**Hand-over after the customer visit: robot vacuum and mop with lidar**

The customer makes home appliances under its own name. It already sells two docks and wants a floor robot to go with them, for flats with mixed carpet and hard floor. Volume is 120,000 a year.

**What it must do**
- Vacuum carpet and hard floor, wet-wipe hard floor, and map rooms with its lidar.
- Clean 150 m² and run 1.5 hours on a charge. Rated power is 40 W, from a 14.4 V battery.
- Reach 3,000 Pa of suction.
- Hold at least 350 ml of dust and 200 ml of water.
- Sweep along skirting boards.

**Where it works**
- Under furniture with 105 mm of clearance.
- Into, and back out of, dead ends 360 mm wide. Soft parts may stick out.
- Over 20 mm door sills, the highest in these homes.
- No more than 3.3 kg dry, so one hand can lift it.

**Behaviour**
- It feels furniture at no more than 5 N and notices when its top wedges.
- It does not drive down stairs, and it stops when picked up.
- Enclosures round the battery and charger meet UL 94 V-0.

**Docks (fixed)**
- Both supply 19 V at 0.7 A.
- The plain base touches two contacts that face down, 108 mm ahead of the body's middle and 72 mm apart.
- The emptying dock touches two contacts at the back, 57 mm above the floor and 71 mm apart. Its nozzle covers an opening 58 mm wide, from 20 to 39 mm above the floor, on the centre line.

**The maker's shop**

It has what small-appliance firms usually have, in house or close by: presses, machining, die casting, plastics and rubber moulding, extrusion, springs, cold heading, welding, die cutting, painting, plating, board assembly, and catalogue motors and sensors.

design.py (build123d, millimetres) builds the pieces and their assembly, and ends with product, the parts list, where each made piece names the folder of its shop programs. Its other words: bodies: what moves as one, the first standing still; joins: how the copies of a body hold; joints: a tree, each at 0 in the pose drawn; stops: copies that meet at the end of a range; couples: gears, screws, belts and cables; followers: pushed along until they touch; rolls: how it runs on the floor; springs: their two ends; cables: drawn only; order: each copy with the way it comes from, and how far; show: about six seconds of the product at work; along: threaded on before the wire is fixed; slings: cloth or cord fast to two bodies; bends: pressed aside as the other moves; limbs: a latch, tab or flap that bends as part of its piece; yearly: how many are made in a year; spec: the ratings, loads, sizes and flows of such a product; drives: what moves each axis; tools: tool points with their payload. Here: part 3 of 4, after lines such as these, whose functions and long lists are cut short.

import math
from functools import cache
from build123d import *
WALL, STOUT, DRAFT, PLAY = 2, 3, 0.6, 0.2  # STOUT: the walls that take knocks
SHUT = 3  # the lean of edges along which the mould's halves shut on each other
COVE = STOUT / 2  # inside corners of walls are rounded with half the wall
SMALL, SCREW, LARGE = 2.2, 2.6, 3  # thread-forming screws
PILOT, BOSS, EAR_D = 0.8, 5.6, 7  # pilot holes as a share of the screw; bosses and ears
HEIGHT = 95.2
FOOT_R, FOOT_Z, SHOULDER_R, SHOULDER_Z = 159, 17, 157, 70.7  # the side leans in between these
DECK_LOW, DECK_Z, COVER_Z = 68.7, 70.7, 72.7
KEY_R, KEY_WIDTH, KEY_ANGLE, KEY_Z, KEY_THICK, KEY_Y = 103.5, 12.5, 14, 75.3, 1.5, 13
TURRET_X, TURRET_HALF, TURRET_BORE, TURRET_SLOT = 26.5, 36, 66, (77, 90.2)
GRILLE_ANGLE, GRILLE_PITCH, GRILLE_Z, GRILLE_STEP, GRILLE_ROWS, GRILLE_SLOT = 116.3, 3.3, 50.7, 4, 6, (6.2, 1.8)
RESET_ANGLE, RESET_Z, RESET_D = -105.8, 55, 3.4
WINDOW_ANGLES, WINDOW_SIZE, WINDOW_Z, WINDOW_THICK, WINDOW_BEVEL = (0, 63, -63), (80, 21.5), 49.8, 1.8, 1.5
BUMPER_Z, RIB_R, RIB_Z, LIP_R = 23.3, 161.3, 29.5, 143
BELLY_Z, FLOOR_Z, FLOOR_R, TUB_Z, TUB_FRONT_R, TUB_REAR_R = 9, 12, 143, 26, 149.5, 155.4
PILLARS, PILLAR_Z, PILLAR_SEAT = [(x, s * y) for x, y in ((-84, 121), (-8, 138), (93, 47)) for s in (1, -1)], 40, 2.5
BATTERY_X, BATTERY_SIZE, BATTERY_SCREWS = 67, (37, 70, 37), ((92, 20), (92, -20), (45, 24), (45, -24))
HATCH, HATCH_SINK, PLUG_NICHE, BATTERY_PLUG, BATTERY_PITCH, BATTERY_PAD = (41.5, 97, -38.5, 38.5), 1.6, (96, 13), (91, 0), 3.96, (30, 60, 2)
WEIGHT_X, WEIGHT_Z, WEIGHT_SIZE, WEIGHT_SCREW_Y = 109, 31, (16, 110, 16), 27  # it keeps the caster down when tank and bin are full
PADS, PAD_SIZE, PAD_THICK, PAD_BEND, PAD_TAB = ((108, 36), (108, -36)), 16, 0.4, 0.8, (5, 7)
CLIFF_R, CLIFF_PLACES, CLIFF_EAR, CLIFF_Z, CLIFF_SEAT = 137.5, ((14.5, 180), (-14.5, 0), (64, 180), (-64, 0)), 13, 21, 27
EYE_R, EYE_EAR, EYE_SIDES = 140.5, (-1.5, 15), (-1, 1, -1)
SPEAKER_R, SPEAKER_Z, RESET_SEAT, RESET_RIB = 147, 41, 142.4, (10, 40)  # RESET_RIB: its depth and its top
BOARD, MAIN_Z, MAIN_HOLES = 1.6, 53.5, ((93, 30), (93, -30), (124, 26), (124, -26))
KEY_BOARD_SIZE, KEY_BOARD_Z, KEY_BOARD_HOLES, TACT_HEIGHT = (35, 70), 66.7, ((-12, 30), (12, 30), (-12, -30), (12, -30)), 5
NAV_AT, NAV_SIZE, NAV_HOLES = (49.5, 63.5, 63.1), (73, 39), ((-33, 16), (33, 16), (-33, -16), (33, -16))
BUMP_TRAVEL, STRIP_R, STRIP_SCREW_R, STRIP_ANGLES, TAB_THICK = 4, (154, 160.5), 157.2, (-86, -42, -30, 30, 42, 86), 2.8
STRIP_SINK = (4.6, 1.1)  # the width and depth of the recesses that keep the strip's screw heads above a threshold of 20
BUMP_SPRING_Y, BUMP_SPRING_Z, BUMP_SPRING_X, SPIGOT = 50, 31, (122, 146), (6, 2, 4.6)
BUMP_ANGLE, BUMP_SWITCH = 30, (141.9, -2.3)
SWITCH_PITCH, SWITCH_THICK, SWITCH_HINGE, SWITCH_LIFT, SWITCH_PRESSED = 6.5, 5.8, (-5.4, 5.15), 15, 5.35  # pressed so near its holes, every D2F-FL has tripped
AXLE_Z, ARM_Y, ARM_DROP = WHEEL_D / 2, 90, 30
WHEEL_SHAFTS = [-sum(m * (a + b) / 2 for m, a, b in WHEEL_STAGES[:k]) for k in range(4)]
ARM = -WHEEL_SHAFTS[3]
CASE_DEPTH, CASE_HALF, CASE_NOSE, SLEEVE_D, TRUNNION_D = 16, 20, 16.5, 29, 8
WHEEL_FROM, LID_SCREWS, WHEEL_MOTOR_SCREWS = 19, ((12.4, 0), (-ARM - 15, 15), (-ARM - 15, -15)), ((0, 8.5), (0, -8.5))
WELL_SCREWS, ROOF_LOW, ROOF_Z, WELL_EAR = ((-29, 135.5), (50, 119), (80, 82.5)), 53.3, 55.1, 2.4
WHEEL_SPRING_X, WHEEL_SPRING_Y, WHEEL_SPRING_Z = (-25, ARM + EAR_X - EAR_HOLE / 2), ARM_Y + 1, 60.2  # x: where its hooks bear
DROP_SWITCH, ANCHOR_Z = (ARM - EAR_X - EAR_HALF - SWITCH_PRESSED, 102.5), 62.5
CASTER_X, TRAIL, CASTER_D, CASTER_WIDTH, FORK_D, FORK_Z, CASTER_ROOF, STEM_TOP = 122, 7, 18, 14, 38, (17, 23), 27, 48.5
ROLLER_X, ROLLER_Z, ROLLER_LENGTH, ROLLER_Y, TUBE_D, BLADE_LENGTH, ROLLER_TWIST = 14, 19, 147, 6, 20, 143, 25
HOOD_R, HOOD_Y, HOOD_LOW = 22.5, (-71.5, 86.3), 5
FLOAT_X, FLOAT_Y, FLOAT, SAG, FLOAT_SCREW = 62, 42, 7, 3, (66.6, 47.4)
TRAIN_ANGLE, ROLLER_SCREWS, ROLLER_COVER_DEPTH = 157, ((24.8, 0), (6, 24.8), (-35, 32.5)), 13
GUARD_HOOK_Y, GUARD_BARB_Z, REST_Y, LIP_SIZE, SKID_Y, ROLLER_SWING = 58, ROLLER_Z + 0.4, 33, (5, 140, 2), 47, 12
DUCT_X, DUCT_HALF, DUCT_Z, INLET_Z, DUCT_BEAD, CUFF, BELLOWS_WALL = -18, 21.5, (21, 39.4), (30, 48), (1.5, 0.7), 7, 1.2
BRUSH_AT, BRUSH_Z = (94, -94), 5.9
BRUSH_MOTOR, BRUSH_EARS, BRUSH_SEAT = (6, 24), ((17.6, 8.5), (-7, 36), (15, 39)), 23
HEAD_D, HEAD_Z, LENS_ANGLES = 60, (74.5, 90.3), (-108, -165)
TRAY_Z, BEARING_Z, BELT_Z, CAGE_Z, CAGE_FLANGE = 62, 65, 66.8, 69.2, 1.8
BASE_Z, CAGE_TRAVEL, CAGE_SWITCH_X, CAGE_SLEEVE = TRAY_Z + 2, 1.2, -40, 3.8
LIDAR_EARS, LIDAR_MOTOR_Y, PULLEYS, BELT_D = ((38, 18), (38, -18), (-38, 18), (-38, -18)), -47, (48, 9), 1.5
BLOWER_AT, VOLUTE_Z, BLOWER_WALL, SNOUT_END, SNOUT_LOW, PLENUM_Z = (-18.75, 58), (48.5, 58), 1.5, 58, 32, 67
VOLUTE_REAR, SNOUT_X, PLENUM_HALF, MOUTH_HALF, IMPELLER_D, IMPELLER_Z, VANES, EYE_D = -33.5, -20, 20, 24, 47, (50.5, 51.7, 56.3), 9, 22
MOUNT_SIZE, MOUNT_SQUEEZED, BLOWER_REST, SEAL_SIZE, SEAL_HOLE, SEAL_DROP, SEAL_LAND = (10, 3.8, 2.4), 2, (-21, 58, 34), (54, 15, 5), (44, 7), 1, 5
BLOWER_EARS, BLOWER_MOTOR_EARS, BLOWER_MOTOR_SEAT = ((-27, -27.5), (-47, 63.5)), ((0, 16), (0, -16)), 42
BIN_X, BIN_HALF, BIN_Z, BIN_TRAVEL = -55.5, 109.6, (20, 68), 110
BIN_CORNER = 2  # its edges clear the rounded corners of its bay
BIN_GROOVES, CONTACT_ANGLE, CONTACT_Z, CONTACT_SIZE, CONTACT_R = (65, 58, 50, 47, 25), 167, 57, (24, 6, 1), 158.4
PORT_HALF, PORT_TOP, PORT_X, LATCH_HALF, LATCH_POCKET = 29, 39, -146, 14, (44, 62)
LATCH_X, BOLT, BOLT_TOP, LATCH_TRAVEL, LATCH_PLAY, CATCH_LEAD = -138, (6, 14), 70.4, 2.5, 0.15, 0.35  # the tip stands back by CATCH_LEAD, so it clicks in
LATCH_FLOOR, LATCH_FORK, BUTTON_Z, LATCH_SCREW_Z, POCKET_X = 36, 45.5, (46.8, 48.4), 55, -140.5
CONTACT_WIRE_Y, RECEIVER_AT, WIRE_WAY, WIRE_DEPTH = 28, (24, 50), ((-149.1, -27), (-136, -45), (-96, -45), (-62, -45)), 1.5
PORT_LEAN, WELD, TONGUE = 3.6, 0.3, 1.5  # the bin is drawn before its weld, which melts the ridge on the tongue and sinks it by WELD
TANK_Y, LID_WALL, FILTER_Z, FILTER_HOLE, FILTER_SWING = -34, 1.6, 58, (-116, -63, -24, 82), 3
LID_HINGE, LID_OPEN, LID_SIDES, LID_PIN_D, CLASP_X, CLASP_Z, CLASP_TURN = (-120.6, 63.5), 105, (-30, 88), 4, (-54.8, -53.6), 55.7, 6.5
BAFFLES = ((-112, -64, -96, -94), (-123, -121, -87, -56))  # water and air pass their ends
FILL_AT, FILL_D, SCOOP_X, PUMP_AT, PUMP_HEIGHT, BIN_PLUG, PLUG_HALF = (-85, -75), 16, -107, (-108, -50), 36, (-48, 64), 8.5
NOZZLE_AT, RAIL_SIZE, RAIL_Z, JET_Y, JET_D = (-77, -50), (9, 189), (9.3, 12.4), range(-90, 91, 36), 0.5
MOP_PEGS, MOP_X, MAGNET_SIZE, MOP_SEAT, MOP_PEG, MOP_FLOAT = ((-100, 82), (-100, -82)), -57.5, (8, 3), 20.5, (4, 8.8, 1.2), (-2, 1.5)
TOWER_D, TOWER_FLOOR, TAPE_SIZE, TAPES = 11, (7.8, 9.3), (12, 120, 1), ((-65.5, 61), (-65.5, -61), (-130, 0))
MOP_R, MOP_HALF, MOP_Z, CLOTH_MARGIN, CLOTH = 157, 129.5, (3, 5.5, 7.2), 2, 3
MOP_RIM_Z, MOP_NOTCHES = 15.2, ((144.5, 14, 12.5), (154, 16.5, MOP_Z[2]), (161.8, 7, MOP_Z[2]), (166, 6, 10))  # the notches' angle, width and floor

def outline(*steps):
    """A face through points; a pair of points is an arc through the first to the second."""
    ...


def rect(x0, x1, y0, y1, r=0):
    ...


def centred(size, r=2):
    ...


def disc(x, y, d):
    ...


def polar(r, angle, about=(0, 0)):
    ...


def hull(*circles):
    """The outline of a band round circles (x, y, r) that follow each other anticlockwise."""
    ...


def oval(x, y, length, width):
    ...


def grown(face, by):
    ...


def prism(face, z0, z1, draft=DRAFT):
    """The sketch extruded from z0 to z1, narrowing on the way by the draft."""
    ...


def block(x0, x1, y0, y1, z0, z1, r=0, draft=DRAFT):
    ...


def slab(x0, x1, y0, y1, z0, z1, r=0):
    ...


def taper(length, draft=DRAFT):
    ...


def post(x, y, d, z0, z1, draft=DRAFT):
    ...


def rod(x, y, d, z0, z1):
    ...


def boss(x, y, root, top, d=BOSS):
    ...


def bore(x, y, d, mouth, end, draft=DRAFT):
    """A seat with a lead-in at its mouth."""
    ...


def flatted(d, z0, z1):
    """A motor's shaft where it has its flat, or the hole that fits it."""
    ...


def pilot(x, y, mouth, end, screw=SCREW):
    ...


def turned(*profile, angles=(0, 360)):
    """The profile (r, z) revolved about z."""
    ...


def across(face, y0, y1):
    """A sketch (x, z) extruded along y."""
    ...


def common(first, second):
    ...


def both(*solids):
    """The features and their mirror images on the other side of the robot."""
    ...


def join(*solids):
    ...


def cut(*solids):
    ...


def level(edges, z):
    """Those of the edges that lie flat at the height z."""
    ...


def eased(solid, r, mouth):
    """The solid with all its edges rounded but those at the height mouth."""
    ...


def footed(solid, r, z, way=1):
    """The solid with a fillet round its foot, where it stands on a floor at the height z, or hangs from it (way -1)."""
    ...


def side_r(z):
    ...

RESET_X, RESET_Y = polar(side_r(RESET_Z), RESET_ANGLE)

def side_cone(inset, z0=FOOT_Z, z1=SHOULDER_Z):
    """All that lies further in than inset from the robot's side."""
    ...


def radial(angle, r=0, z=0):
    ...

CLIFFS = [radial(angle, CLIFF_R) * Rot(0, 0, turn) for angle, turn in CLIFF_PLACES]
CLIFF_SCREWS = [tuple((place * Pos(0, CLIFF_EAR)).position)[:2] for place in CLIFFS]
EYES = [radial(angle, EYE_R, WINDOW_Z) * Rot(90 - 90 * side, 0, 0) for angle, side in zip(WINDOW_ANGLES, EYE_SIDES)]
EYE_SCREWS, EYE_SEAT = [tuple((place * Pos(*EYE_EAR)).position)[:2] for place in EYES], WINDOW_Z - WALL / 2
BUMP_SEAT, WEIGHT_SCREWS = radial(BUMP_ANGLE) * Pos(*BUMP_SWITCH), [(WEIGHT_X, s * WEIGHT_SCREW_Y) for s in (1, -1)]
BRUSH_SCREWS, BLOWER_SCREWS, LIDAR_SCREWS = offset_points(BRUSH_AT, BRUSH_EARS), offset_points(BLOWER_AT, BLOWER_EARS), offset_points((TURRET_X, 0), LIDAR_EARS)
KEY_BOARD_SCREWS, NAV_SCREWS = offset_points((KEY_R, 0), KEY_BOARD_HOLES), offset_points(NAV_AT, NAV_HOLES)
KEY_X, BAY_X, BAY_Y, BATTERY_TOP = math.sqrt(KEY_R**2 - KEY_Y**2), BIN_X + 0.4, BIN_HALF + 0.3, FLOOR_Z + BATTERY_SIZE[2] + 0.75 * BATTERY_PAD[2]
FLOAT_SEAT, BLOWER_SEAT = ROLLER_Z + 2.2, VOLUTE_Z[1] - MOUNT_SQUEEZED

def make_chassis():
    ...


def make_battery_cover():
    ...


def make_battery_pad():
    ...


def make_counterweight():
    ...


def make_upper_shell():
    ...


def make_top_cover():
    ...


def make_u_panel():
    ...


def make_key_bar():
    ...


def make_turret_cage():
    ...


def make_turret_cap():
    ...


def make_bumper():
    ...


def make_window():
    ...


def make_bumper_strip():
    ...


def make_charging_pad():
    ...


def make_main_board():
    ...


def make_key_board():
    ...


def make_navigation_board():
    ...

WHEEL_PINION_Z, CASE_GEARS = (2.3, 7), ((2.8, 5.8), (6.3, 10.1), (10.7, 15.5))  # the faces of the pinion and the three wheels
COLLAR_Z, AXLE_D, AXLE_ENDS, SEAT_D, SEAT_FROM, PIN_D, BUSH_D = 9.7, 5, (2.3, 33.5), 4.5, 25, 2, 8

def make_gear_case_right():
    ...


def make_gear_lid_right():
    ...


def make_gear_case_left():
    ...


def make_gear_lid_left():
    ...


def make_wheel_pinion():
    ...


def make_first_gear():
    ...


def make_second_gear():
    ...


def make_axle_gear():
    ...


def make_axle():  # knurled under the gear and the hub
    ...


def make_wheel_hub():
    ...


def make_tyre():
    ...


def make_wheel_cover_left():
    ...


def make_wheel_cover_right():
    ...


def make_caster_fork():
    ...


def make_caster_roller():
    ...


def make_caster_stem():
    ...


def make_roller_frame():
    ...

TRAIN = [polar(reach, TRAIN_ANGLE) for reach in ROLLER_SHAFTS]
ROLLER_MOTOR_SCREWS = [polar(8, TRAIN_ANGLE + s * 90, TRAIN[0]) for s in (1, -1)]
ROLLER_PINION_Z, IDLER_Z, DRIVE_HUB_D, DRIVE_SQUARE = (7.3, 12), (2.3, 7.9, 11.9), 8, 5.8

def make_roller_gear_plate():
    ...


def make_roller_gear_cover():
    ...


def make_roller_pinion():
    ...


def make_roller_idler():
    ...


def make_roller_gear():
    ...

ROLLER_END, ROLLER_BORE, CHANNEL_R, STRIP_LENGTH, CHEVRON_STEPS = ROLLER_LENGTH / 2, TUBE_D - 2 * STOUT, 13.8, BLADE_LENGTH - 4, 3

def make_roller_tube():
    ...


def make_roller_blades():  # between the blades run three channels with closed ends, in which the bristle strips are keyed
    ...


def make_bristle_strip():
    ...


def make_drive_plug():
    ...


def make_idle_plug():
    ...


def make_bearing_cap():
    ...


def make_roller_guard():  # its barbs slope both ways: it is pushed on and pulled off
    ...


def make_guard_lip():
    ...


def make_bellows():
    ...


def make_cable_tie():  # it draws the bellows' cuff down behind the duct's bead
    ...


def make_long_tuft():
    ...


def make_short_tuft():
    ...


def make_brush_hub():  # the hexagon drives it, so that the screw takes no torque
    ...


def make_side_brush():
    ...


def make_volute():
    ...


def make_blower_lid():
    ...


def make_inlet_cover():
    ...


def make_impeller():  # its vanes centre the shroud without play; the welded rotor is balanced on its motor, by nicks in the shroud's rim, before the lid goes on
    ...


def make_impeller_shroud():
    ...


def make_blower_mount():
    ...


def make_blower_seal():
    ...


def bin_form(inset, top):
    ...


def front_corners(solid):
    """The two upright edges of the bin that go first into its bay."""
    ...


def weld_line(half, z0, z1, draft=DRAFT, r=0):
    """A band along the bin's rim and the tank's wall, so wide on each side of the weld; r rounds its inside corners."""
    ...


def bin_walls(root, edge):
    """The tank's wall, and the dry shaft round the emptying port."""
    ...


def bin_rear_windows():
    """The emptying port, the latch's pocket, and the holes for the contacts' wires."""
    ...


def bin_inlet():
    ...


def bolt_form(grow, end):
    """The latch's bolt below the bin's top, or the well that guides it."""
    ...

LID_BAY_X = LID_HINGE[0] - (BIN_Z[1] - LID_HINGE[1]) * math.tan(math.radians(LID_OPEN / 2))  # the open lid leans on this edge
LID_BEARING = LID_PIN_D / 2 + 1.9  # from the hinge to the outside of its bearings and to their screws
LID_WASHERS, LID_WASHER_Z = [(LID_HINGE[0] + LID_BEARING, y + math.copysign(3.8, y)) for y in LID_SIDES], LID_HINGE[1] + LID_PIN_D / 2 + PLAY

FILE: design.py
def make_bin():
    (low, top), (bay_right, bay_left), (hinge_x, hinge_z), (plug_y, plug_z) = BIN_Z, LID_SIDES, LID_HINGE, BIN_PLUG
    core, slot, flap_root = bin_form(1, top - 1), LID_PIN_D / 2 + 0.15, PORT_TOP - 4
    land = PORT_X - taper(flap_root - low) - taper(4, PORT_LEAN)
    with BuildPart() as shell:
        join(bin_form(0, top))
        fillet(front_corners(shell.part), BIN_CORNER)
        # Tank, dust space and the port's shaft, parted by walls, under the sunken deck for the filter
        rooms = bin_form(STOUT, top - STOUT).cut(*bin_walls(top, low), block(LID_BAY_X - WALL, 0, TANK_Y, bay_left + STOUT, top, FILTER_Z - STOUT))
        cut(*[eased(room, COVE, low) for room in rooms.solids()])
        # The tank's baffles, the lid's bearings, and the leaning land that preloads the port's flap
        join(*[common(part, core) for part in (*[footed(block(*sides, low + 2, top - STOUT, draft=-DRAFT), WALL / 2, top - STOUT, -1) for sides in BAFFLES],
                                               *[part for x, y in LID_WASHERS for part in (block(hinge_x - LID_BEARING, x + 5.7, y - 5.7, y + 5.7, top, LID_WASHER_Z - WALL), block(hinge_x - LID_BEARING + 0.1, x, y - 2.4, y + 2.4, top, hinge_z - LID_BEARING),
                                                                                           boss(x, y, top, FILTER_Z - 1.5, 5))],
                                               across(outline((PORT_X + 1, flap_root), (PORT_X - taper(flap_root - low), flap_root), (land, PORT_TOP), (land - taper(top - PORT_TOP), top), (PORT_X + 1, top)), TANK_Y, -TANK_Y))])
        # Boxes round the latch, its bolt, the filler, its finger scoop and the plug; the post that keeps the pump in its cradle and stays clear of it as the weld sinks
        join(*[common(part, core) for part in (block(-170, POCKET_X + WALL, -LATCH_HALF - WALL, LATCH_HALF + WALL, top, LATCH_POCKET[0] - WALL),
                                               block(PORT_X + 1, LATCH_X + BOLT[0] / 2 + WALL, -BOLT[1] / 2 - WALL, BOLT[1] / 2 + WALL, top, LATCH_FLOOR - 1.8),
                                               post(*FILL_AT, FILL_D + 16, top, top - 4.5), prism(oval(SCOOP_X, FILL_AT[1], 24, 20), top, top - 9),
                                               block(BIN_X - 11, 0, plug_y - PLUG_HALF - 2.3, TANK_Y, top, plug_z - 4), boss(*PUMP_AT, top, FLOOR_Z + STOUT + PUMP_HEIGHT + WELD + PLAY, 3))])
        bay = block(LID_BAY_X, 0, bay_right, bay_left, top, FILTER_Z)
        cut(bay.fillet(STOUT / 4, level(bay.edges(), FILTER_Z)), slab(*FILTER_HOLE, FILTER_Z - 3, FILTER_Z, 2), bin_inlet(),
            rod(*FILL_AT, FILL_D + 12, top - 2.5, top), rod(*FILL_AT, FILL_D, top - 5, top), prism(oval(SCOOP_X, FILL_AT[1], 20, 16), top, top - 7), slab(SCOOP_X, FILL_AT[0], FILL_AT[1] - 6, FILL_AT[1] + 6, top - 2.5, top),
            bolt_form(0.15, LATCH_FLOOR), block(-152.5, LATCH_X - BOLT[0] / 2 - 2.3, 1 - LATCH_HALF, LATCH_HALF - 1, top, LATCH_POCKET[1] - 1))  # a finger pulls the bin by the bar behind this slot
        # The lid's bearings, and the nib that its clasp catches
        bearing = outline((hinge_x - slot, top), (hinge_x - slot, hinge_z), ((hinge_x, hinge_z - slot), (hinge_x + slot, hinge_z)), (hinge_x + slot, top))
        cut(across(bearing, bay_right - 4.3, bay_left + 4.3), *[hole for x, y in LID_WASHERS for hole in (slab(hinge_x - slot, x + 3.9, y - 3.9, y + 3.9, LID_WASHER_Z, top), pilot(x, y, LID_WASHER_Z, FILTER_Z + 0.3, SMALL))])
        join(across(outline((BIN_X - 0.7, CLASP_Z - 0.6), (CLASP_X[0] + 0.7, CLASP_Z + 0.35), (CLASP_X[0] + 0.7, CLASP_Z + 0.7), (BIN_X - 0.7, FILTER_Z)), -3, 3))
        # The wires stay dry: they rise in the port's shaft and lie in a groove to the plug's pocket; the pump's pair is potted in the roof
        cut(*[prism(hull((*a, 4), (*b, 4)), top - WIRE_DEPTH, top, 0) for a, b in zip(WIRE_WAY[:2], WIRE_WAY[1::2])], rod(*WIRE_WAY[0], 4, top - STOUT, top), rod(*WIRE_WAY[2], 3, top - STOUT, top),
            block(BIN_X - 9, 0, plug_y - PLUG_HALF - 0.15, plug_y + PLUG_HALF + 0.15, top, plug_z - 2), block(BIN_X - 9, BIN_X - WALL, plug_y + PLUG_HALF + WALL, bay_right - WALL - 0.3, top, FILTER_Z + 4))
        # The contacts' pads, and the grooves that run up to them
        y = polar(CONTACT_R, CONTACT_ANGLE)[1]
        pad = common(Plane.YZ * prism(Pos(y, CONTACT_Z) * centred((CONTACT_SIZE[0] + 3, CONTACT_SIZE[1] + 3.4), 4.4), -145, -165, 3), radial(CONTACT_ANGLE) * slab(0, CONTACT_R, -40, 40, 40, 70))
        join(*both(pad.cut(side_cone(1.4))))
        ends = lambda z: 168.5 if z < PORT_TOP else 160.5 if abs(z - CONTACT_Z) < CONTACT_SIZE[1] else 173.5
        cut(*both(*[turned((side_r(z) - 0.5, z - 0.4), (170, z - 0.4), (170, z + 0.4), (side_r(z) - 0.5, z + 0.4), angles=(130, ends(z))) for z in BIN_GROOVES]))
        cut(*bin_rear_windows(), weld_line(TONGUE / 2 + 0.1, low, low + TONGUE + WELD, 0, COVE), slab(-200, 0, -200, 200, 0, low + WELD))
    return shell.part


def make_bin_floor():
    top = BIN_Z[0]
    form = lambda inset: common(turned((0, FLOOR_Z + inset), (150 - inset / 3, FLOOR_Z + inset), (side_r(top) - inset - 0.05, top - 1.5 + inset / 3), (side_r(top) - inset, top), (0, top)),
                                block(-200, BIN_X - inset, inset - BIN_HALF, BIN_HALF - inset, top, FLOOR_Z))
    (pump_x, pump_y), magnet_top = PUMP_AT, MOP_SEAT + MAGNET_SIZE[1]
    with BuildPart() as floor:
        join(form(0))
        fillet(front_corners(floor.part) + level(floor.edges(), FLOOR_Z).filter_by(GeomType.LINE), BIN_CORNER)
        cut(form(STOUT))
        # Walls, sockets for the mop with a dry pocket for the magnet above each, the pump's cradle and the nozzle
        join(*[common(wall, form(1)) for wall in bin_walls(FLOOR_Z, top)], boss(*NOZZLE_AT, FLOOR_Z + 1, top, 3.6),
             *[part for x, y in MOP_PEGS for part in (boss(x, y, FLOOR_Z + 1, MOP_SEAT + 1.8, TOWER_D + 4), post(x, y, MAGNET_SIZE[0] + 4, MOP_SEAT, magnet_top + 1.8))],
             block(pump_x - 12.2, pump_x + 12.2, pump_y - 8.2, pump_y + 8.2, FLOOR_Z + 1, top - 2.2, 2))
        join(weld_line(TONGUE / 2, top, top + TONGUE), weld_line(WELD + 0.03, top + TONGUE, top + TONGUE + WELD, 45))
        cut(*[hole for x, y in MOP_PEGS for hole in (bore(x, y, TOWER_D + 0.3, FLOOR_Z, MOP_SEAT), bore(x, y, MAGNET_SIZE[0] + 0.2, MOP_SEAT, magnet_top, 0))],
            post(*NOZZLE_AT, 1.6, FLOOR_Z, top), prism(rail_shape(-0.15), FLOOR_Z, RAIL_Z[1], 0), slab(pump_x - 10.6, pump_x + 10.6, pump_y - 6.6, pump_y + 6.6, FLOOR_Z + STOUT, top, 0.5))
    return floor.part


def rail_shape(inset=0):
    return Pos(NOZZLE_AT[0], 0) * centred([side - 2 * inset for side in RAIL_SIZE], RAIL_SIZE[0] / 2 - inset - 0.5)


def make_water_rail():  # its fine jets share the pump's strokes evenly over the cloth's width
    (low, high), x = RAIL_Z, NOZZLE_AT[0]
    with BuildPart() as rail:
        join(prism(rail_shape(), high, low), *[post(x, y, 2.6, low, low - 1.6, 8) for y in JET_Y])
        cut(prism(rail_shape(WALL), high, low + 1.4), *[rod(x, y, JET_D, low - 1.6, high) for y in JET_Y])
    return rail.part


def filter_flange(grow=0):
    x0, x1, y0, y1 = FILTER_HOLE
    return rect(x0 - 4 - grow, x1 + 5.5 + grow, y0 - 4 - grow, y1 + 4 + grow, 2 + grow)


def filter_outlet():
    return block(FILTER_HOLE[1], FILTER_HOLE[1] + 10, BLOWER_AT[1] - SEAL_HOLE[0] / 2, BLOWER_AT[1] + SEAL_HOLE[0] / 2, FILTER_Z, BIN_Z[1] - LID_WALL, draft=SHUT)


def clasp_eye():
    """The opening between the legs of the lid's clasp."""
    return block(BIN_X - 0.4, CLASP_X[1], -3.2, 3.2, CLASP_Z, BIN_Z[1], draft=-SHUT)


def make_filter_lid():  # it swings up with the filter in it, and the bin is tipped out through the filter's hole
    (x0, x1, y0, y1), top, wall, (hinge_x, hinge_z), (rear, front) = FILTER_HOLE, BIN_Z[1], LID_WALL, LID_HINGE, CLASP_X
    with BuildPart() as lid:
        join(prism(filter_flange(wall), hinge_z, top), prism(filter_flange(wall), hinge_z, FILTER_Z + 0.3), across(disc(hinge_x, hinge_z, LID_PIN_D), LID_SIDES[0] - 4, LID_SIDES[1] + 4))
        cut(eased(prism(filter_flange(-0.4), FILTER_Z, top - wall), wall / 2, FILTER_Z), filter_outlet())
        # Ribs press the filter's flange on the deck; the clasp springs over its nib, and lets go when its lip is lifted
        ribs = [(x0 - 5, x0 + 12, y) for y in (y0 + 10, (y0 + y1) / 2, y1 - 10)] + [(x1 - 6, x1 + 6, y) for y in (y0 + 10, (y0 + y1) / 2)]
        join(*[footed(block(start, end, y - 0.7, y + 0.7, top - wall, FILTER_Z + 1.3), wall / 3, top - wall, -1) for start, end, y in ribs],
             slab(BIN_X - 1.5, front + 2.6, -6.5, 6.5, top - wall, top, 0.8), block(rear - 0.1, front + 0.1, -6.5, 6.5, top - wall, CLASP_Z - 1.5))
        cut(clasp_eye())
    return lid.part


def make_filter():
    x0, x1, y0, y1 = (side + by for side, by in zip(FILTER_HOLE, (0.4, -FILTER_SWING, 0.4, -0.4)))
    pleats = [(x0 + 1.5 + k * (x1 - x0 - 3) / 20, FILTER_Z - 1 - 9 * (k % 2)) for k in range(21)]
    with BuildPart() as element:
        join(prism(filter_flange(), FILTER_Z, FILTER_Z + 1.5, 0), slab(x0, x1, y0, y1, FILTER_Z - 11, FILTER_Z, 2))
        cut(slab(x0 + 2, x1 - 2, y0 + 2, y1 - 2, FILTER_Z - 12, FILTER_Z + 2))
        join(across(outline(*pleats, *[(x, z + 1.2) for x, z in pleats[::-1]]), y0 + 1, y1 - 1))
    return element.part


BOLT_BACK = LATCH_X - BOLT[0] / 2 + taper(BIN_Z[1] - BUTTON_Z[1])  # the bolt's rear face, at the button's ledge


def bolt_pockets():
    """The pilot for the button's screw, the two pockets that the button's ribs key into, and two that core the bolt out."""
    pockets = [*[(y - 1.4, y + 1.4, BUTTON_Z[1] - 0.1, 64) for y in (3.8, -3.8)], (-1, 1, BUTTON_Z[1] - 0.1, LATCH_SCREW_Z - 2.8), (-1, 1, LATCH_SCREW_Z + 2.8, 64)]
    return [Plane.YZ * part for part in (pilot(0, LATCH_SCREW_Z, LATCH_X - BOLT[0], LATCH_X + 1.9, SMALL), *[block(*sides, LATCH_X - BOLT[0] / 2 - 0.1, LATCH_X + 1.2) for sides in pockets])]


def make_latch():  # the bolt; its fork stands over the spring
    rear, front, top = LATCH_X - BOLT[0] / 2, LATCH_X + BOLT[0] / 2, BIN_Z[1]
    with BuildPart() as bolt:
        join(bolt_form(0, LATCH_FLOOR + LATCH_TRAVEL), across(outline((rear, top), (front, top), (front, top + 0.4), (rear + CATCH_LEAD + 0.3, BOLT_TOP), (rear + CATCH_LEAD, BOLT_TOP), (rear, DECK_LOW)), -BOLT[1] / 2, BOLT[1] / 2))
        cut(block(rear - 1, front + 1, -2.7, 2.7, LATCH_FLOOR, LATCH_FORK), *bolt_pockets(), block(rear + WALL, front - WALL, -5, 5, BOLT_TOP, 65.5))
    return bolt.part


def button_hole():
    return Plane.YZ * rod(0, LATCH_SCREW_Z, SMALL + 0.2, BOLT_BACK - 4, BOLT_BACK + 1)


def make_latch_button():  # a finger presses its ribbed ledge down
    (low, high), half = BUTTON_Z, LATCH_HALF - 0.7
    with BuildPart() as button:
        join(common(slab(-170, BOLT_BACK, -half, half, low, high), rod(0, 0, 2 * SHOULDER_R + 1, 0, 70)), block(BOLT_BACK - 2.6, BOLT_BACK, -6.5, 6.5, high, LATCH_POCKET[1] - 0.2),
             *[block(BOLT_BACK - 1, BOLT_BACK + 1.5, y - 1.25, y + 1.25, high, high + 10) for y in (3.8, -3.8)],
             *[slab(x, x + 1.2, -11, 11, high, high + rise) for x, rise in ((-156.5, 1), (-153.5, 0.5), (-150.5, 0.5), (-147.5, 0.5))])
        cut(button_hole())
    return button.part

def make_fill_plug():
    r = FILL_D / 2
    with BuildPart() as plug:
        join(turned((0, 0.4), (r - 2, 0.4), (r - 2, -5), (r - 0.4, -5), (r + 0.55, -2.8), (r + 0.25, -2), (r + 0.25, 0), (r + 4.5, 0), (r + 4.5, 2), (0, 2)),
             prism(hull((-r, 0, 4), (SCOOP_X - FILL_AT[0] + 5, 0, 5)), 0, 2, 0))  # the tab by which it is peeled out
        cut(rod(0, 0, 1, 0, 2))  # the tank's vent
    return plug.part


INLET_FLAP, PORT_FLAP = (2 * DUCT_HALF + 5, INLET_Z[1] - INLET_Z[0] + 7, 1), (2 * PORT_HALF - 3, PORT_TOP - BIN_Z[0] - 1.4, 2)


def make_inlet_flap():
    with BuildPart() as flap:
        join(prism(centred(INLET_FLAP), 0, INLET_FLAP[2], 0))
    return flap.part


def make_port_flap():
    with BuildPart() as flap:
        join(prism(centred(PORT_FLAP), 0, PORT_FLAP[2], 0))
    return flap.part


def make_bin_contact():
    with BuildPart() as contact:
        join(prism(oval(0, 0, *CONTACT_SIZE[:2]), 0, CONTACT_SIZE[2], 0))
    return contact.part


def mop_shape(grow=0):
    r, half, x = MOP_R + grow, MOP_HALF + grow, MOP_X + grow
    corner = -math.sqrt(r**2 - half**2)
    face = outline((x, -half), (x, half), (corner, half), ((-r, 0), (corner, -half)))
    return face.fillet_2d(6 + grow, face.vertices())


MOP_HEAD = MOP_SEAT - MOP_PEG[2]  # the underside of the pegs' heads


def make_mop_plate():
    (low, top, rim), r = MOP_Z, MOP_R
    with BuildPart() as plate:
        join(prism(mop_shape(), rim, low))
        cut(eased(prism(mop_shape(-WALL), rim, top), WALL / 2, rim))
        # The rear rim, with a thumb tab at each side between its notches
        join(turned((r - WALL, rim), (r, rim), (r - 0.1, MOP_RIM_Z), (r - WALL + 0.1, MOP_RIM_Z - 1.4), angles=(120, 240)).intersect(block(-200, -96, -200, 200, rim, 20)).solids()[0])
        cut(*both(*[radial(angle) * block(r - 5, r + 5, -width / 2, width / 2, floor, 20, draft=-DRAFT) for angle, width, floor in MOP_NOTCHES]))
        # Towers that slide in the bin's sockets, windows under the jets, and beds for the hook tapes
        join(*[part for x, y in MOP_PEGS for part in (footed(post(x, y, TOWER_D + 2.4, top, TOWER_FLOOR[1]), WALL / 2, top), post(x, y, TOWER_D, top, MOP_HEAD - MOP_FLOAT[1]))])
        cut(*[hole for x, y in MOP_PEGS for hole in (post(x, y, 9.6, low, TOWER_FLOOR[0]), rod(x, y, MOP_PEG[0] + 0.5, *TOWER_FLOOR), post(x, y, 7, MOP_HEAD, TOWER_FLOOR[1]))],
            *[rod(NOZZLE_AT[0], y, 8, low, top) for y in JET_Y], *[prism(Pos(*at) * grown(centred(TAPE_SIZE, 0), PLAY), low, low + TAPE_SIZE[2], 0) for at in TAPES])
    return plate.part


def mop_peg_profile():
    shank, head, end = MOP_PEG[0] / 2, MOP_PEG[1] / 2, CLOTH + MOP_FLOAT[1] + 0.2
    return [(0, end), (shank - 0.3, end), (shank, end + 0.3), (shank, MOP_HEAD), (head, MOP_HEAD), (head, MOP_SEAT - 0.3), (head - 0.3, MOP_SEAT), (0, MOP_SEAT)]


def make_mop_peg():  # the bin's magnet holds its head, and the plate floats on its shank
    with BuildPart() as peg:
        join(turned(*mop_peg_profile()))
    return peg.part


def make_mop_cloth():
    with BuildPart() as cloth:
        join(prism(mop_shape(CLOTH_MARGIN), 0, CLOTH, 0))
    return cloth.part


# Bought parts
def tapping_screw(d, length):
    with BuildPart() as screw:
        join(turned((0, -length), (0.1 * d, -length), (d / 2, 0.8 * d - length), (d / 2, 0), (0.95 * d, 0), (0.95 * d, 0.48 * d), (0.63 * d, 0.83 * d), (0, 0.83 * d)))
        cut(*[Rot(0, 0, turn) * slab(-0.45 * d, 0.45 * d, -0.1 * d, 0.1 * d, 0.4 * d, d) for turn in (0, 90)])
    return screw.part


def machine_screw(d, length, head, high):
    with BuildPart() as screw:
        join(turned((0, -length), (d / 2 - 0.3, -length), (d / 2, 0.3 - length), (d / 2, 0), (head / 2, 0), (head / 2, 0.45 * high), (0.3 * head, high), (0, high)))
        cut(*[Rot(0, 0, turn) * slab(-0.45 * d, 0.45 * d, -0.1 * d, 0.1 * d, 0.45 * high, high) for turn in (0, 90)])
    return screw.part


def ring(outer, inner, z0, z1):
    with BuildPart() as part:
        join(rod(0, 0, outer, z0, z1))
        cut(rod(0, 0, inner, z0, z1))
    return part.part


def plain_rod(d, z0, z1):
    with BuildPart() as part:
        join(rod(0, 0, d, z0, z1))
    return part.part


def motor_shaft(d, tail, shoulder, tip):
    with BuildPart() as shaft:
        join(rod(0, 0, d, tail, shoulder), flatted(d, shoulder, tip))
    return shaft.part


def dowel(length):
    with BuildPart() as pin:
        join(turned((0, 0), (0.8, 0), (1, 0.2), (1, length - 0.2), (0.8, length), (0, length)))
    return pin.part


def make_magnet():
    (d, thick), edge = MAGNET_SIZE, 0.2
    with BuildPart() as magnet:
        join(turned((0, 0), (d / 2 - edge, 0), (d / 2, edge), (d / 2, thick - edge), (d / 2 - edge, thick), (0, thick)))
    return magnet.part


def make_battery_socket():  # the header under the main board, with the pack's keyed plug latched in it
    with BuildPart() as plug:
        join(slab(-4.25, 4.25, -6, 6, -16.5, 0, 0.5))
        cut(slab(-5, -2.5, 2.5, 7, -16.5, -3.2), slab(-5, -2.5, -7, -2.5, -16.5, -3.2))
    return plug.part


def motor_can(d, length, boss_d, boss_h, shaft, screws=(), thread=0, tabs=3):
    """A brushed motor's can; its face lies on z = 0 and its shaft points to +z."""
    with BuildPart() as can:
        join(turned((0, boss_h), (boss_d / 2, boss_h), (boss_d / 2, 0), (d / 2 - 0.6, 0), (d / 2, -0.6), (d / 2, -length), (0, -length)),
             *[slab(s * 0.36 * d - 0.2, s * 0.36 * d + 0.2, -1, 1, -length - tabs, -length) for s in (1, -1)])
        cut(rod(0, 0, shaft + 0.1, -length, boss_h), *[rod(x, y, thread, 0, -4) for x, y in screws])
    return can.part


WHEEL_MOTOR_LENGTH = 30.8


def make_wheel_motor():
    return motor_can(24.4, WHEEL_MOTOR_LENGTH, 6.4, 1.6, 2, WHEEL_MOTOR_SCREWS, 3, 1)


def make_wheel_motor_shaft():
    with BuildPart() as shaft:
        join(rod(0, 0, 2, -WHEEL_MOTOR_LENGTH - 6.5, WHEEL_PINION_Z[0]), flatted(2, 0, 8), rod(0, 0, 13, -WHEEL_MOTOR_LENGTH - 6.5, -WHEEL_MOTOR_LENGTH - 4))  # with the encoder's magnet disc
    return shaft.part


def make_encoder_board():
    back = -WHEEL_MOTOR_LENGTH - 1
    with BuildPart() as encoder:
        join(ring(24, 5, back - 1.2, back), slab(-11.5, -7.5, -4, 4, back - 5, back - 1.2), *[Rot(0, 0, turn) * slab(3.5, 6.5, -2, 2, back - 2.4, back - 1.2) for turn in (45, -45)])
    return encoder.part


def make_roller_motor():
    return motor_can(27.7, 37.8, 10, 2, 2.3, ((0, 8), (0, -8)), 2.5, 5)


def make_brush_gearmotor():
    low, high = BRUSH_SEAT - 8, BRUSH_SEAT + 4
    with BuildPart() as unit:
        join(prism(hull((0, 0, 11.3), (*BRUSH_MOTOR, 12.5)), low, high, 0), rod(*BRUSH_MOTOR, 24.4, high, high + 18), rod(*BRUSH_MOTOR, 6, high, high + 19.5), rod(0, 0, 10.6, BELLY_Z + 0.5, low),
             *[prism(hull((x, y, 3), (*(BRUSH_MOTOR if y > 20 else (0, 0)), 4)), BRUSH_SEAT, BRUSH_SEAT + WALL, 0) for x, y in BRUSH_EARS])
        cut(rod(0, 0, 6.2, 0, high - 2), *[rod(x, y, SCREW + 0.3, 0, high) for x, y in BRUSH_EARS])
    return unit.part


def make_brush_shaft():
    with BuildPart() as shaft:
        join(rod(0, 0, 6.1, BRUSH_Z + 2.7, BRUSH_SEAT + 1.9), prism(Face(Wire.make_polygon([polar(3.45, k * 60) for k in range(6)])), BRUSH_Z + 0.4, BRUSH_Z + 2.7, 0))
        cut(rod(0, 0, PILOT * SMALL, 0, 13))
    return shaft.part


def make_blower_stator():
    low, high = BLOWER_MOTOR_SEAT - 6, VOLUTE_Z[0]
    with BuildPart() as stator:
        join(rod(0, 0, 25, low, high), rod(0, 0, 8, high, high + 1.5), prism(hull((*BLOWER_MOTOR_EARS[0], 3.5), (0, 0, 13.5), (*BLOWER_MOTOR_EARS[1], 3.5), (0, 0, 13.5)), BLOWER_MOTOR_SEAT - 1.2, BLOWER_MOTOR_SEAT, 0),
             Rot(0, 0, -45) * slab(-18, -11, -4, 4, low + 1, BLOWER_MOTOR_SEAT - 1.5))
        cut(rod(0, 0, 3.1, low + 1, high + 2), *[rod(x, y, SMALL + 0.2, low, high) for x, y in BLOWER_MOTOR_EARS])
    return stator.part


def make_lidar_base():
    with BuildPart() as base:
        join(rod(0, 0, 72, TRAY_Z, BASE_Z), rod(0, 0, 56, TRAY_Z - 6, TRAY_Z), rod(0, 0, 28, TRAY_Z, BEARING_Z), rod(0, 0, 25.02, TRAY_Z, BEARING_Z + 7),
             prism(hull((0, 0, 13.5), (0, LIDAR_MOTOR_Y, 13.5)), TRAY_Z, BASE_Z, 0), rod(0, LIDAR_MOTOR_Y, 24.4, TRAY_Z - 12, TRAY_Z),
             *[prism(hull((x, y, 3.5), (0.7 * x, 0.7 * y, 5)), TRAY_Z, BASE_Z, 0) for x, y in LIDAR_EARS],
             slab(CAGE_SWITCH_X - 3, CAGE_SWITCH_X + 6, -3, 3, TRAY_Z, BASE_Z + 2.5), slab(10, 15, -5, 5, TRAY_Z - 10, TRAY_Z))  # its cover switch and its socket
        cut(rod(0, LIDAR_MOTOR_Y, 2.1, TRAY_Z - 10, BASE_Z), rod(0, 0, 18, BASE_Z, BEARING_Z + 7), *[rod(x, y, SCREW + 0.3, TRAY_Z, BASE_Z) for x, y in LIDAR_EARS],
            rod(CAGE_SWITCH_X, 0, 2.6, BASE_Z - CAGE_TRAVEL, BASE_Z + 2.5))
    return base.part


def groove(d):
    return Solid.make_torus(d / 2, BELT_D / 2, Plane((0, 0, BELT_Z)))


def make_lidar_head():
    (low, high), r, hub = HEAD_Z, HEAD_D / 2, PULLEYS[0] / 2
    with BuildPart() as head:
        join(turned((18.48, BEARING_Z), (hub, BEARING_Z), (hub, low), (r - 3, low), (polar(3, -45, (r - 3, low + 3)), (r, low + 3)), (r, high - 1.5), (r - 1.5, high), (0, high), (0, low), (17, low), (17, BEARING_Z + 7), (18.48, BEARING_Z + 7)))
        cut(groove(PULLEYS[0]), *[radial(angle) * lens_form(r + 1) for angle in LENS_ANGLES])
    return head.part


def lens_form(r):
    return Plane.YZ * prism(oval(0, HEAD_Z[1] - 6.5, 12, 7), HEAD_D / 2 - 4, r, 0)


def make_lidar_lens():
    with BuildPart() as lens:
        join(common(lens_form(HEAD_D), rod(0, 0, HEAD_D - 0.6, *HEAD_Z)))
    return lens.part


def make_lidar_pulley():
    with BuildPart() as pulley:
        join(rod(0, 0, PULLEYS[1], BELT_Z - 2.5, BELT_Z + 2.5), rod(0, 0, 2, TRAY_Z - 9.9, BELT_Z))
        cut(groove(PULLEYS[1]))
    return pulley.part


def make_lidar_belt():
    path = Pos(0, 0, BELT_Z) * hull((0, 0, PULLEYS[0] / 2), (0, LIDAR_MOTOR_Y, PULLEYS[1] / 2)).outer_wire()
    with BuildPart() as belt:
        sweep(Face(Wire.make_circle(BELT_D / 2 - 0.02, Plane(path @ 0, z_dir=path % 0))), path)
    return belt.part


def make_battery():
    x, y, z = (size / 2 for size in BATTERY_SIZE)
    with BuildPart() as pack:
        join(*[across(disc(sx * x / 2, z + sz * z / 2, x), 2.5 - y, y - 2.5) for sx in (1, -1) for sz in (1, -1)], across(rect(0.8 - x, x - 0.8, 0.8, 2 * z - 0.8, 8.45), -y, y))
    return pack.part


def make_switch_case():
    with BuildPart() as case:
        join(slab(-6.4, 6.4, -1.5, 5, 0, SWITCH_THICK, 0.4), *[slab(x - 0.25, x + 0.25, -5, -1.5, 2.3, 3.5) for x in (-5.08, 0, 5.08)])
        cut(*[rod(s * SWITCH_PITCH / 2, 0, 2, 0, SWITCH_THICK) for s in (1, -1)], slab(-2.75, -0.25, 2.2, 5, 2.05, 3.75), rod(*SWITCH_HINGE, 1.3, 1.2, 4.6))
    return case.part


def make_switch_lever():
    with BuildPart() as lever:
        join(*[Location(SWITCH_HINGE, SWITCH_LIFT) * part for part in (rod(0, 0, 1.2, 1.3, 4.5), slab(0, 10.8, -0.15, 0.15, 1.3, 4.5))], across(disc(-1.5, SWITCH_THICK / 2, 1.6), 4, 6.1))
    return lever.part


def make_tact_case():
    with BuildPart() as case:
        join(slab(-3, 3, -3, 3, 0, 3.5))
        cut(rod(0, 0, 3.9, 1.1, 3.5))
    return case.part


def make_cliff_sensor():
    with BuildPart() as sensor:
        join(slab(-4, 4, -8, 8, CLIFF_Z, CLIFF_Z + 11, 1), slab(-2.5, 2.5, -6, 6, CLIFF_Z - 4, CLIFF_Z, 1), prism(hull((0, 5, 3), (0, CLIFF_EAR, 3)), CLIFF_SEAT, CLIFF_SEAT + WALL, 0))
        cut(rod(0, CLIFF_EAR, SCREW + 0.3, 0, 30))
    return sensor.part


def make_infrared_eye():
    x, y = EYE_EAR
    with BuildPart() as eye:
        join(slab(-4, 4, -8, 8, -5.5, 5.5, 1), slab(x - 2.3, x + 3, 0, y + 2.8, -WALL / 2, WALL / 2, 0.5), *[Plane.YZ * rod(side, 0, 5, 0, 6) for side in (4, -4)])
        cut(rod(x, y, SCREW + 0.3, -WALL, WALL))
    return eye.part


def make_dock_receiver():
    with BuildPart() as receiver:
        join(slab(-3, 3, -3.5, 3.5, 0, 3, 0.5), post(0, 0, 4.5, 3, 5, 30))
    return receiver.part


def make_speaker():
    with BuildPart() as speaker:
        join(turned((0, 0), (6.75, 0), (6.75, 1.8), (11, 1.8), (14, 3.8), (14, 5), (12, 5), (5, 3.6), (0, 4.2)))
    return speaker.part


def make_reset_switch():
    with BuildPart() as switch:
        join(slab(-3, 3, -3, 3, 0, 3.5), rod(0, 0, 3.5, 0, 5))
    return switch.part


def make_pump():
    with BuildPart() as pump:
        join(slab(-10.5, 10.5, -6.5, 6.5, 0, 16, 0.5), rod(0, 0, 12, 16, PUMP_HEIGHT), Plane.YZ * rod(0, 13.5, 3.4, 10, 16))
        cut(across(disc(0, 5.5, 3), -7, -3))
    return pump.part


def make_bin_plug():
    with BuildPart() as plug:
        join(slab(-PLUG_HALF, PLUG_HALF, -2, 2, -3.5, 0))
    return plug.part


def make_bay_socket():
    with BuildPart() as socket:
        join(slab(-PLUG_HALF - 1, PLUG_HALF + 1, -3, 3, 1.2, 6), *[rod(2.54 * (k - 2.5), 0, 1.2, 0, 1.2) for k in range(6)])
    return socket.part


def make_hook_tape():
    with BuildPart() as tape:
        join(prism(centred(TAPE_SIZE, 0), 0, TAPE_SIZE[2], 0))
    return tape.part


# Springs: wire, outside diameter, active coils, free length, fitted length
WHEEL_SPRING = (0.9, 8, 47, 56, WHEEL_SPRING_X[1] - WHEEL_SPRING_X[0])  # no initial tension; a dropped wheel still grips in reverse, and the arm rides on its stop
BUMPER_SPRING = (0.45, 6, 14, 31, BUMP_SPRING_X[1] - BUMP_SPRING_X[0])
LATCH_SPRING = (0.4, 4.8, 8, 14.5, LATCH_FORK - LATCH_FLOOR)
MOP_SPRING = (0.4, 6, 8, 17, MOP_HEAD - TOWER_FLOOR[1])
CAGE_SPRING = (0.3, 5.5, 4, 8, CAGE_Z - BASE_Z)


def coil(spring):
    return ring(spring[1], spring[1] - 2 * spring[0], 0, spring[4])


# Places
def facing(origin, z_dir, x_dir=(1, 0, 0)):
    return Location(Plane(origin, x_dir, z_dir))


def up(points, z):
    return [Pos(x, y, z) for x, y in points]


def down(points, z):
    return [Pos(x, y, z) * Rot(180, 0, 0) for x, y in points]


def mirrored(points):
    return [(x, s * y) for s in SIDES for x, y in points]


SIDES, X, Y, Z = (1, -1), (1, 0, 0), (0, 1, 0), (0, 0, 1)
HOME, TURRET, CASTER, BRUSH, BLOWER = Pos(), Pos(TURRET_X, 0), Pos(CASTER_X, 0), Pos(*BRUSH_AT), Pos(*BLOWER_AT)
ARMS = [facing((ARM, s * ARM_Y, AXLE_Z), (0, s, 0)) for s in SIDES]
AXLES = [arm * Pos(-ARM, 0) for arm in ARMS]
DRIVE = facing((ROLLER_X, HOOD_Y[0], ROLLER_Z), (0, -1, 0))
DRIVE_SHAFTS = [DRIVE * Pos(*at) * Rot(0, 0, TRAIN_ANGLE) for at in TRAIN]
ROLLER = facing((ROLLER_X, ROLLER_Y, ROLLER_Z), (0, -1, 0)) * Rot(0, 0, TRAIN_ANGLE)
SWITCHES = [facing((x, s * y, z + SWITCH_THICK * (s > 0)), (0, 0, -s), (*polar(1, s * (90 + angle)), 0)) for (x, y, *_), z, angle in ((DROP_SWITCH, ROOF_Z, 0), (BUMP_SEAT.position, TUB_Z, BUMP_ANGLE)) for s in SIDES]
FLAPS = [facing((BIN_X - STOUT - 0.22, 0, sum(INLET_Z) / 2 + 1), (-1, 0, 0), Y),
         Pos(PORT_X - taper(PORT_TOP - 4 - BIN_Z[0]), 0, PORT_TOP - 4) * Rot(0, -PORT_LEAN, 0) * facing((0, 0, 3.3 - PORT_FLAP[1] / 2), (-1, 0, 0), Y)]
KEYS = mirrored([(KEY_X, KEY_Y)])
leaning = lambda angle, r, z: radial(angle, r, z) * Rot(0, 90 - DRAFT, 0)

if __name__ == "__main__":
    short_screw, screw, long_screw, shell_screw = tapping_screw(SMALL, 6.5), tapping_screw(SCREW, 8), tapping_screw(SCREW, 16), tapping_screw(LARGE, 12)
    window, cliff_sensor, eye, switch_case, switch_lever = make_window(), make_cliff_sensor(), make_infrared_eye(), make_switch_case(), make_switch_lever()
    wheel_motor, wheel_shaft, encoder, wheel_pinion = make_wheel_motor(), make_wheel_motor_shaft(), make_encoder_board(), make_wheel_pinion()
    first_gear, second_gear, axle_gear, axle, hub, tyre = make_first_gear(), make_second_gear(), make_axle_gear(), make_axle(), make_wheel_hub(), make_tyre()
    bristles, long_tuft, short_tuft = make_bristle_strip(), make_long_tuft(), make_short_tuft()
    assembly = Compound(children=[
        HOME * make_chassis(),  # Chassis-1
        HOME * make_upper_shell(),  # Upper shell-1
        HOME * make_top_cover(),  # Top cover-1
        HOME * make_u_panel(),  # U panel-1
        HOME * make_key_bar(),  # Key bar-1
        TURRET * make_turret_cage(),  # Turret cage-1
        Pos(TURRET_X, 0, HEIGHT) * make_turret_cap(),  # Turret cap-1
        *[place * shell_screw for place in down(PILLARS, PILLAR_Z - PILLAR_SEAT)],  # Shell screw
        HOME * make_bumper(),  # Bumper-1
        *[radial(angle) * window for angle in WINDOW_ANGLES],  # Window
        HOME * make_bumper_strip(),  # Bumper strip-1
        *[place * short_screw for place in down([polar(STRIP_SCREW_R, angle) for angle in STRIP_ANGLES], BUMPER_Z - WALL + STRIP_SINK[1])],  # Strip screw
        *[facing((BUMP_SPRING_X[0], s * BUMP_SPRING_Y, BUMP_SPRING_Z), X, Y) * coil(BUMPER_SPRING) for s in SIDES],  # Bumper spring
        *[place * switch_case for place in SWITCHES],  # Microswitch
        *[place * switch_lever for place in SWITCHES],  # Microswitch lever
        ARMS[0] * make_gear_case_left(),  # Gear case left-1
        ARMS[1] * make_gear_case_right(),  # Gear case right-1
        ARMS[0] * make_gear_lid_left(),  # Gear lid left-1
        ARMS[1] * make_gear_lid_right(),  # Gear lid right-1
        *[arm * place * short_screw for arm in ARMS for place in up(LID_SCREWS, CASE_DEPTH + WALL)],  # Gear lid screw
        *[arm * wheel_motor for arm in ARMS],  # Wheel motor
        *[arm * wheel_shaft for arm in ARMS],  # Wheel motor shaft
        *[arm * encoder for arm in ARMS],  # Wheel encoder
        *[arm * place * machine_screw(3, 5, 5.6, 2.4) for arm in ARMS for place in up(WHEEL_MOTOR_SCREWS, WALL)],  # Wheel motor screw
        *[arm * wheel_pinion for arm in ARMS],  # Wheel pinion
        *[arm * Pos(WHEEL_SHAFTS[1], 0) * first_gear for arm in ARMS],  # First gear
        *[arm * Pos(WHEEL_SHAFTS[2], 0) * second_gear for arm in ARMS],  # Second gear
        *[arm * Pos(x, 0, 1) * dowel(16) for arm in ARMS for x in WHEEL_SHAFTS[1:3]],  # Gear pin
        *[place * axle_gear for place in AXLES],  # Axle gear
        *[place * axle for place in AXLES],  # Axle
        *[place * Pos(0, 0, WALL) * ring(BUSH_D, AXLE_D + 0.02, 0, 4) for place in AXLES],  # Inner bush
        *[place * Pos(0, 0, CASE_DEPTH) * ring(BUSH_D, AXLE_D + 0.02, 0, 8) for place in AXLES],  # Outer bush
        *[place * hub for place in AXLES],  # Wheel hub
        *[place * tyre for place in AXLES],  # Tyre
        HOME * make_wheel_cover_left(),  # Wheel cover left-1
        HOME * make_wheel_cover_right(),  # Wheel cover right-1
        *[place * screw for place in up(mirrored(WELL_SCREWS), AXLE_Z + WELL_EAR)],  # Wheel cover screw
        *[facing((WHEEL_SPRING_X[0], s * WHEEL_SPRING_Y, WHEEL_SPRING_Z), X, Y) * coil(WHEEL_SPRING) for s in SIDES],  # Wheel spring
        CASTER * make_caster_fork(),  # Caster fork-1
        CASTER * make_caster_stem(),  # Caster stem-1
        facing((CASTER_X - TRAIL, 0, CASTER_D / 2), Y) * make_caster_roller(),  # Caster roller-1
        facing((CASTER_X - TRAIL, -10, CASTER_D / 2), Y) * dowel(20),  # Caster pin-1
        HOME * make_roller_frame(),  # Roller frame-1
        *[place * ring(7, 3.2, 0, 0.5) for place in up(mirrored([FLOAT_SCREW]), FLOAT_SEAT)],  # Pivot washer
        *[place * screw for place in up(mirrored([FLOAT_SCREW]), FLOAT_SEAT + 0.5)],  # Pivot screw
        DRIVE * make_roller_gear_plate(),  # Roller gear plate-1
        DRIVE * make_roller_gear_cover(),  # Roller gear cover-1
        *[DRIVE * place * tapping_screw(SCREW, 10) for place in up(ROLLER_SCREWS[:2], 2 * WALL)],  # Roller drive screw
        DRIVE * Pos(*ROLLER_SCREWS[2], 2 * WALL) * screw,  # Gear cover screw-1
        DRIVE_SHAFTS[0] * make_roller_motor(),  # Roller motor-1
        DRIVE_SHAFTS[0] * motor_shaft(2.3, -37, *ROLLER_PINION_Z),  # Roller motor shaft-1
        *[DRIVE * place * machine_screw(2.5, 5, 5, 2.1) for place in up(ROLLER_MOTOR_SCREWS, WALL)],  # Roller motor screw
        DRIVE_SHAFTS[0] * make_roller_pinion(),  # Roller pinion-1
        DRIVE_SHAFTS[1] * make_roller_idler(),  # Roller idler-1
        DRIVE_SHAFTS[1] * dowel(14),  # Idler pin-1
        DRIVE_SHAFTS[2] * make_roller_gear(),  # Roller gear-1
        DRIVE * Pos(0, 0, -3) * ring(11, DRIVE_HUB_D + 0.02, 0, 5),  # Roller bush-1
        ROLLER * make_roller_tube(),  # Roller tube-1
        ROLLER * make_roller_blades(),  # Roller blades-1
        *[ROLLER * Rot(0, 0, turn) * bristles for turn in range(60, 360, 120)],  # Bristle strip
        ROLLER * make_drive_plug(),  # Drive plug-1
        ROLLER * make_idle_plug(),  # Idle plug-1
        ROLLER * Pos(0, 0, -ROLLER_END - 0.5) * ring(5.6, 4, 0, 4),  # Roller bearing inner ring-1
        ROLLER * Pos(0, 0, -ROLLER_END - 0.5) * ring(9, 5.8, 0, 4),  # Roller bearing outer ring-1
        ROLLER * Rot(0, 0, -TRAIN_ANGLE) * make_bearing_cap(),  # Bearing cap-1
        HOME * make_roller_guard(),  # Roller guard-1
        Pos(ROLLER_X - 17.5, ROLLER_Y, HOOD_LOW - WALL - LIP_SIZE[2]) * make_guard_lip(),  # Guard lip-1
        HOME * make_bellows(),  # Bellows-1
        HOME * make_cable_tie(),  # Cable tie-1
        BRUSH * make_brush_gearmotor(),  # Brush gearmotor-1
        BRUSH * make_brush_shaft(),  # Brush gearmotor shaft-1
        *[place * screw for place in up(BRUSH_SCREWS, BRUSH_SEAT + WALL)],  # Gearmotor screw
        BRUSH * make_brush_hub(),  # Brush hub-1
        BRUSH * make_side_brush(),  # Side brush-1
        *[BRUSH * Rot(0, 0, turn) * long_tuft for turn in (0, 180)],  # Long tuft
        *[BRUSH * Rot(0, 0, turn) * short_tuft for turn in (0, 180)],  # Short tuft
        down([BRUSH_AT], BRUSH_Z - 1)[0] * short_screw,  # Brush screw-1
        BLOWER * make_volute(),  # Volute-1
        BLOWER * make_blower_lid(),  # Blower lid-1
        BLOWER * make_inlet_cover(),  # Inlet cover-1
        BLOWER * make_impeller(),  # Impeller-1
        BLOWER * make_impeller_shroud(),  # Impeller shroud-1
        BLOWER * make_blower_stator(),  # Blower motor-1
        BLOWER * motor_shaft(3, BLOWER_MOTOR_SEAT - 4.9, IMPELLER_Z[0], IMPELLER_Z[2]),  # Blower motor shaft-1
        *[BLOWER * place * short_screw for place in down(BLOWER_MOTOR_EARS, BLOWER_MOTOR_SEAT - 1.2)],  # Blower motor screw
        *[place * make_blower_mount() for place in (*up(BLOWER_SCREWS, BLOWER_SEAT), Pos(*BLOWER_REST))],  # Blower mount
        *[place * ring(MOUNT_SIZE[1], SCREW + 0.2, 0, MOUNT_SQUEEZED + BLOWER_WALL) for place in up(BLOWER_SCREWS, BLOWER_SEAT)],  # Blower sleeve
        *[place * tapping_screw(SCREW, 10) for place in up(BLOWER_SCREWS, VOLUTE_Z[1] + BLOWER_WALL)],  # Blower screw
        facing((BLOWER_AT[0] + VOLUTE_REAR, BLOWER_AT[1], 62), (-1, 0, 0), Y) * make_blower_seal(),  # Blower seal-1
        TURRET * make_lidar_base(),  # Lidar base-1
        TURRET * make_lidar_head(),  # Lidar head-1
        *[TURRET * radial(angle) * make_lidar_lens() for angle in LENS_ANGLES],  # Lidar lens
        Pos(TURRET_X, 0, BEARING_Z) * ring(28.8, 25, 0, 7),  # Lidar bearing inner ring-1
        Pos(TURRET_X, 0, BEARING_Z) * ring(37, 29, 0, 7),  # Lidar bearing outer ring-1
        Pos(TURRET_X, LIDAR_MOTOR_Y) * make_lidar_pulley(),  # Lidar motor pulley-1
        TURRET * make_lidar_belt(),  # Lidar belt-1
        Pos(TURRET_X + CAGE_SWITCH_X, 0) * plain_rod(2.4, BASE_Z, CAGE_Z),  # Lidar switch plunger-1
        *[place * ring(CAGE_SLEEVE, SCREW + 0.2, 0, CAGE_Z + CAGE_FLANGE - BASE_Z) for place in up(LIDAR_SCREWS, BASE_Z)],  # Cage sleeve
        *[place * coil(CAGE_SPRING) for place in up(LIDAR_SCREWS, BASE_Z)],  # Cage spring
        *[place * ring(6, 2.7, 0, 0.5) for place in up(LIDAR_SCREWS, CAGE_Z + CAGE_FLANGE)],  # Cage washer
        *[place * long_screw for place in up(LIDAR_SCREWS, CAGE_Z + CAGE_FLANGE + 0.5)],  # Lidar screw
        Pos(BATTERY_X, 0, FLOOR_Z) * make_battery(),  # Battery-1
        Pos(*BATTERY_PLUG, MAIN_Z) * make_battery_socket(),  # Battery socket-1
        Pos(BATTERY_X, 0, BATTERY_TOP - BATTERY_PAD[2]) * make_battery_pad(),  # Battery pad-1
        HOME * make_battery_cover(),  # Battery cover-1
        *[place * screw for place in down(BATTERY_SCREWS, BELLY_Z + HATCH_SINK)],  # Battery screw
        *[place * make_charging_pad() for place in up(PADS, BELLY_Z - PAD_THICK)],  # Charging pad
        Pos(WEIGHT_X, 0, WEIGHT_Z) * make_counterweight(),  # Counterweight-1
        *[place * tapping_screw(SCREW, 22) for place in up(WEIGHT_SCREWS, WEIGHT_Z + WEIGHT_SIZE[2])],  # Counterweight screw
        Pos(0, 0, MAIN_Z) * make_main_board(),  # Main board-1
        *[place * screw for place in up(MAIN_HOLES, MAIN_Z + BOARD)],  # Main board screw
        Pos(KEY_R, 0, KEY_BOARD_Z - BOARD) * make_key_board(),  # Key board-1
        *[place * make_tact_case() for place in up(KEYS, KEY_BOARD_Z)],  # Key switch
        *[place * plain_rod(3.5, 1.9, TACT_HEIGHT) for place in up(KEYS, KEY_BOARD_Z)],  # Key switch plunger
        *[place * short_screw for place in down(KEY_BOARD_SCREWS, KEY_BOARD_Z - BOARD)],  # Key board screw
        Pos(*NAV_AT) * Rot(180, 0, 0) * make_navigation_board(),  # Navigation board-1
        *[place * short_screw for place in down(NAV_SCREWS, NAV_AT[2] - BOARD)],  # Navigation board screw
        *[place * cliff_sensor for place in CLIFFS],  # Cliff sensor
        *[place * screw for place in up(CLIFF_SCREWS, CLIFF_SEAT + WALL)],  # Cliff sensor screw
        *[place * eye for place in EYES],  # Infrared eye
        *[place * screw for place in up(EYE_SCREWS, EYE_SEAT + WALL)],  # Eye screw
        leaning(-GRILLE_ANGLE, SPEAKER_R, SPEAKER_Z) * make_speaker(),  # Speaker-1

        Pos(RESET_X, 0) * leaning(-90, RESET_SEAT, RESET_Z) * make_reset_switch(),  # Reset switch-1
        facing((BIN_X - 0.45, *BIN_PLUG), X, Y) * make_bay_socket(),  # Bay socket-1
        HOME * make_bin(),  # Bin-1
        HOME * make_bin_floor(),  # Bin floor-1
        HOME * make_filter(),  # Filter-1
        HOME * make_filter_lid(),  # Filter lid-1
        *[place * ring(7, 3.2, 0, 0.5) for place in up(LID_WASHERS, LID_WASHER_Z)],  # Lid washer
        *[place * short_screw for place in up(LID_WASHERS, LID_WASHER_Z + 0.5)],  # Lid screw
        HOME * make_latch(),  # Latch-1
        HOME * make_latch_button(),  # Latch button-1
        facing((BOLT_BACK - 2.56, 0, LATCH_SCREW_Z), (-1, 0, 0), Y) * short_screw,  # Latch screw-1
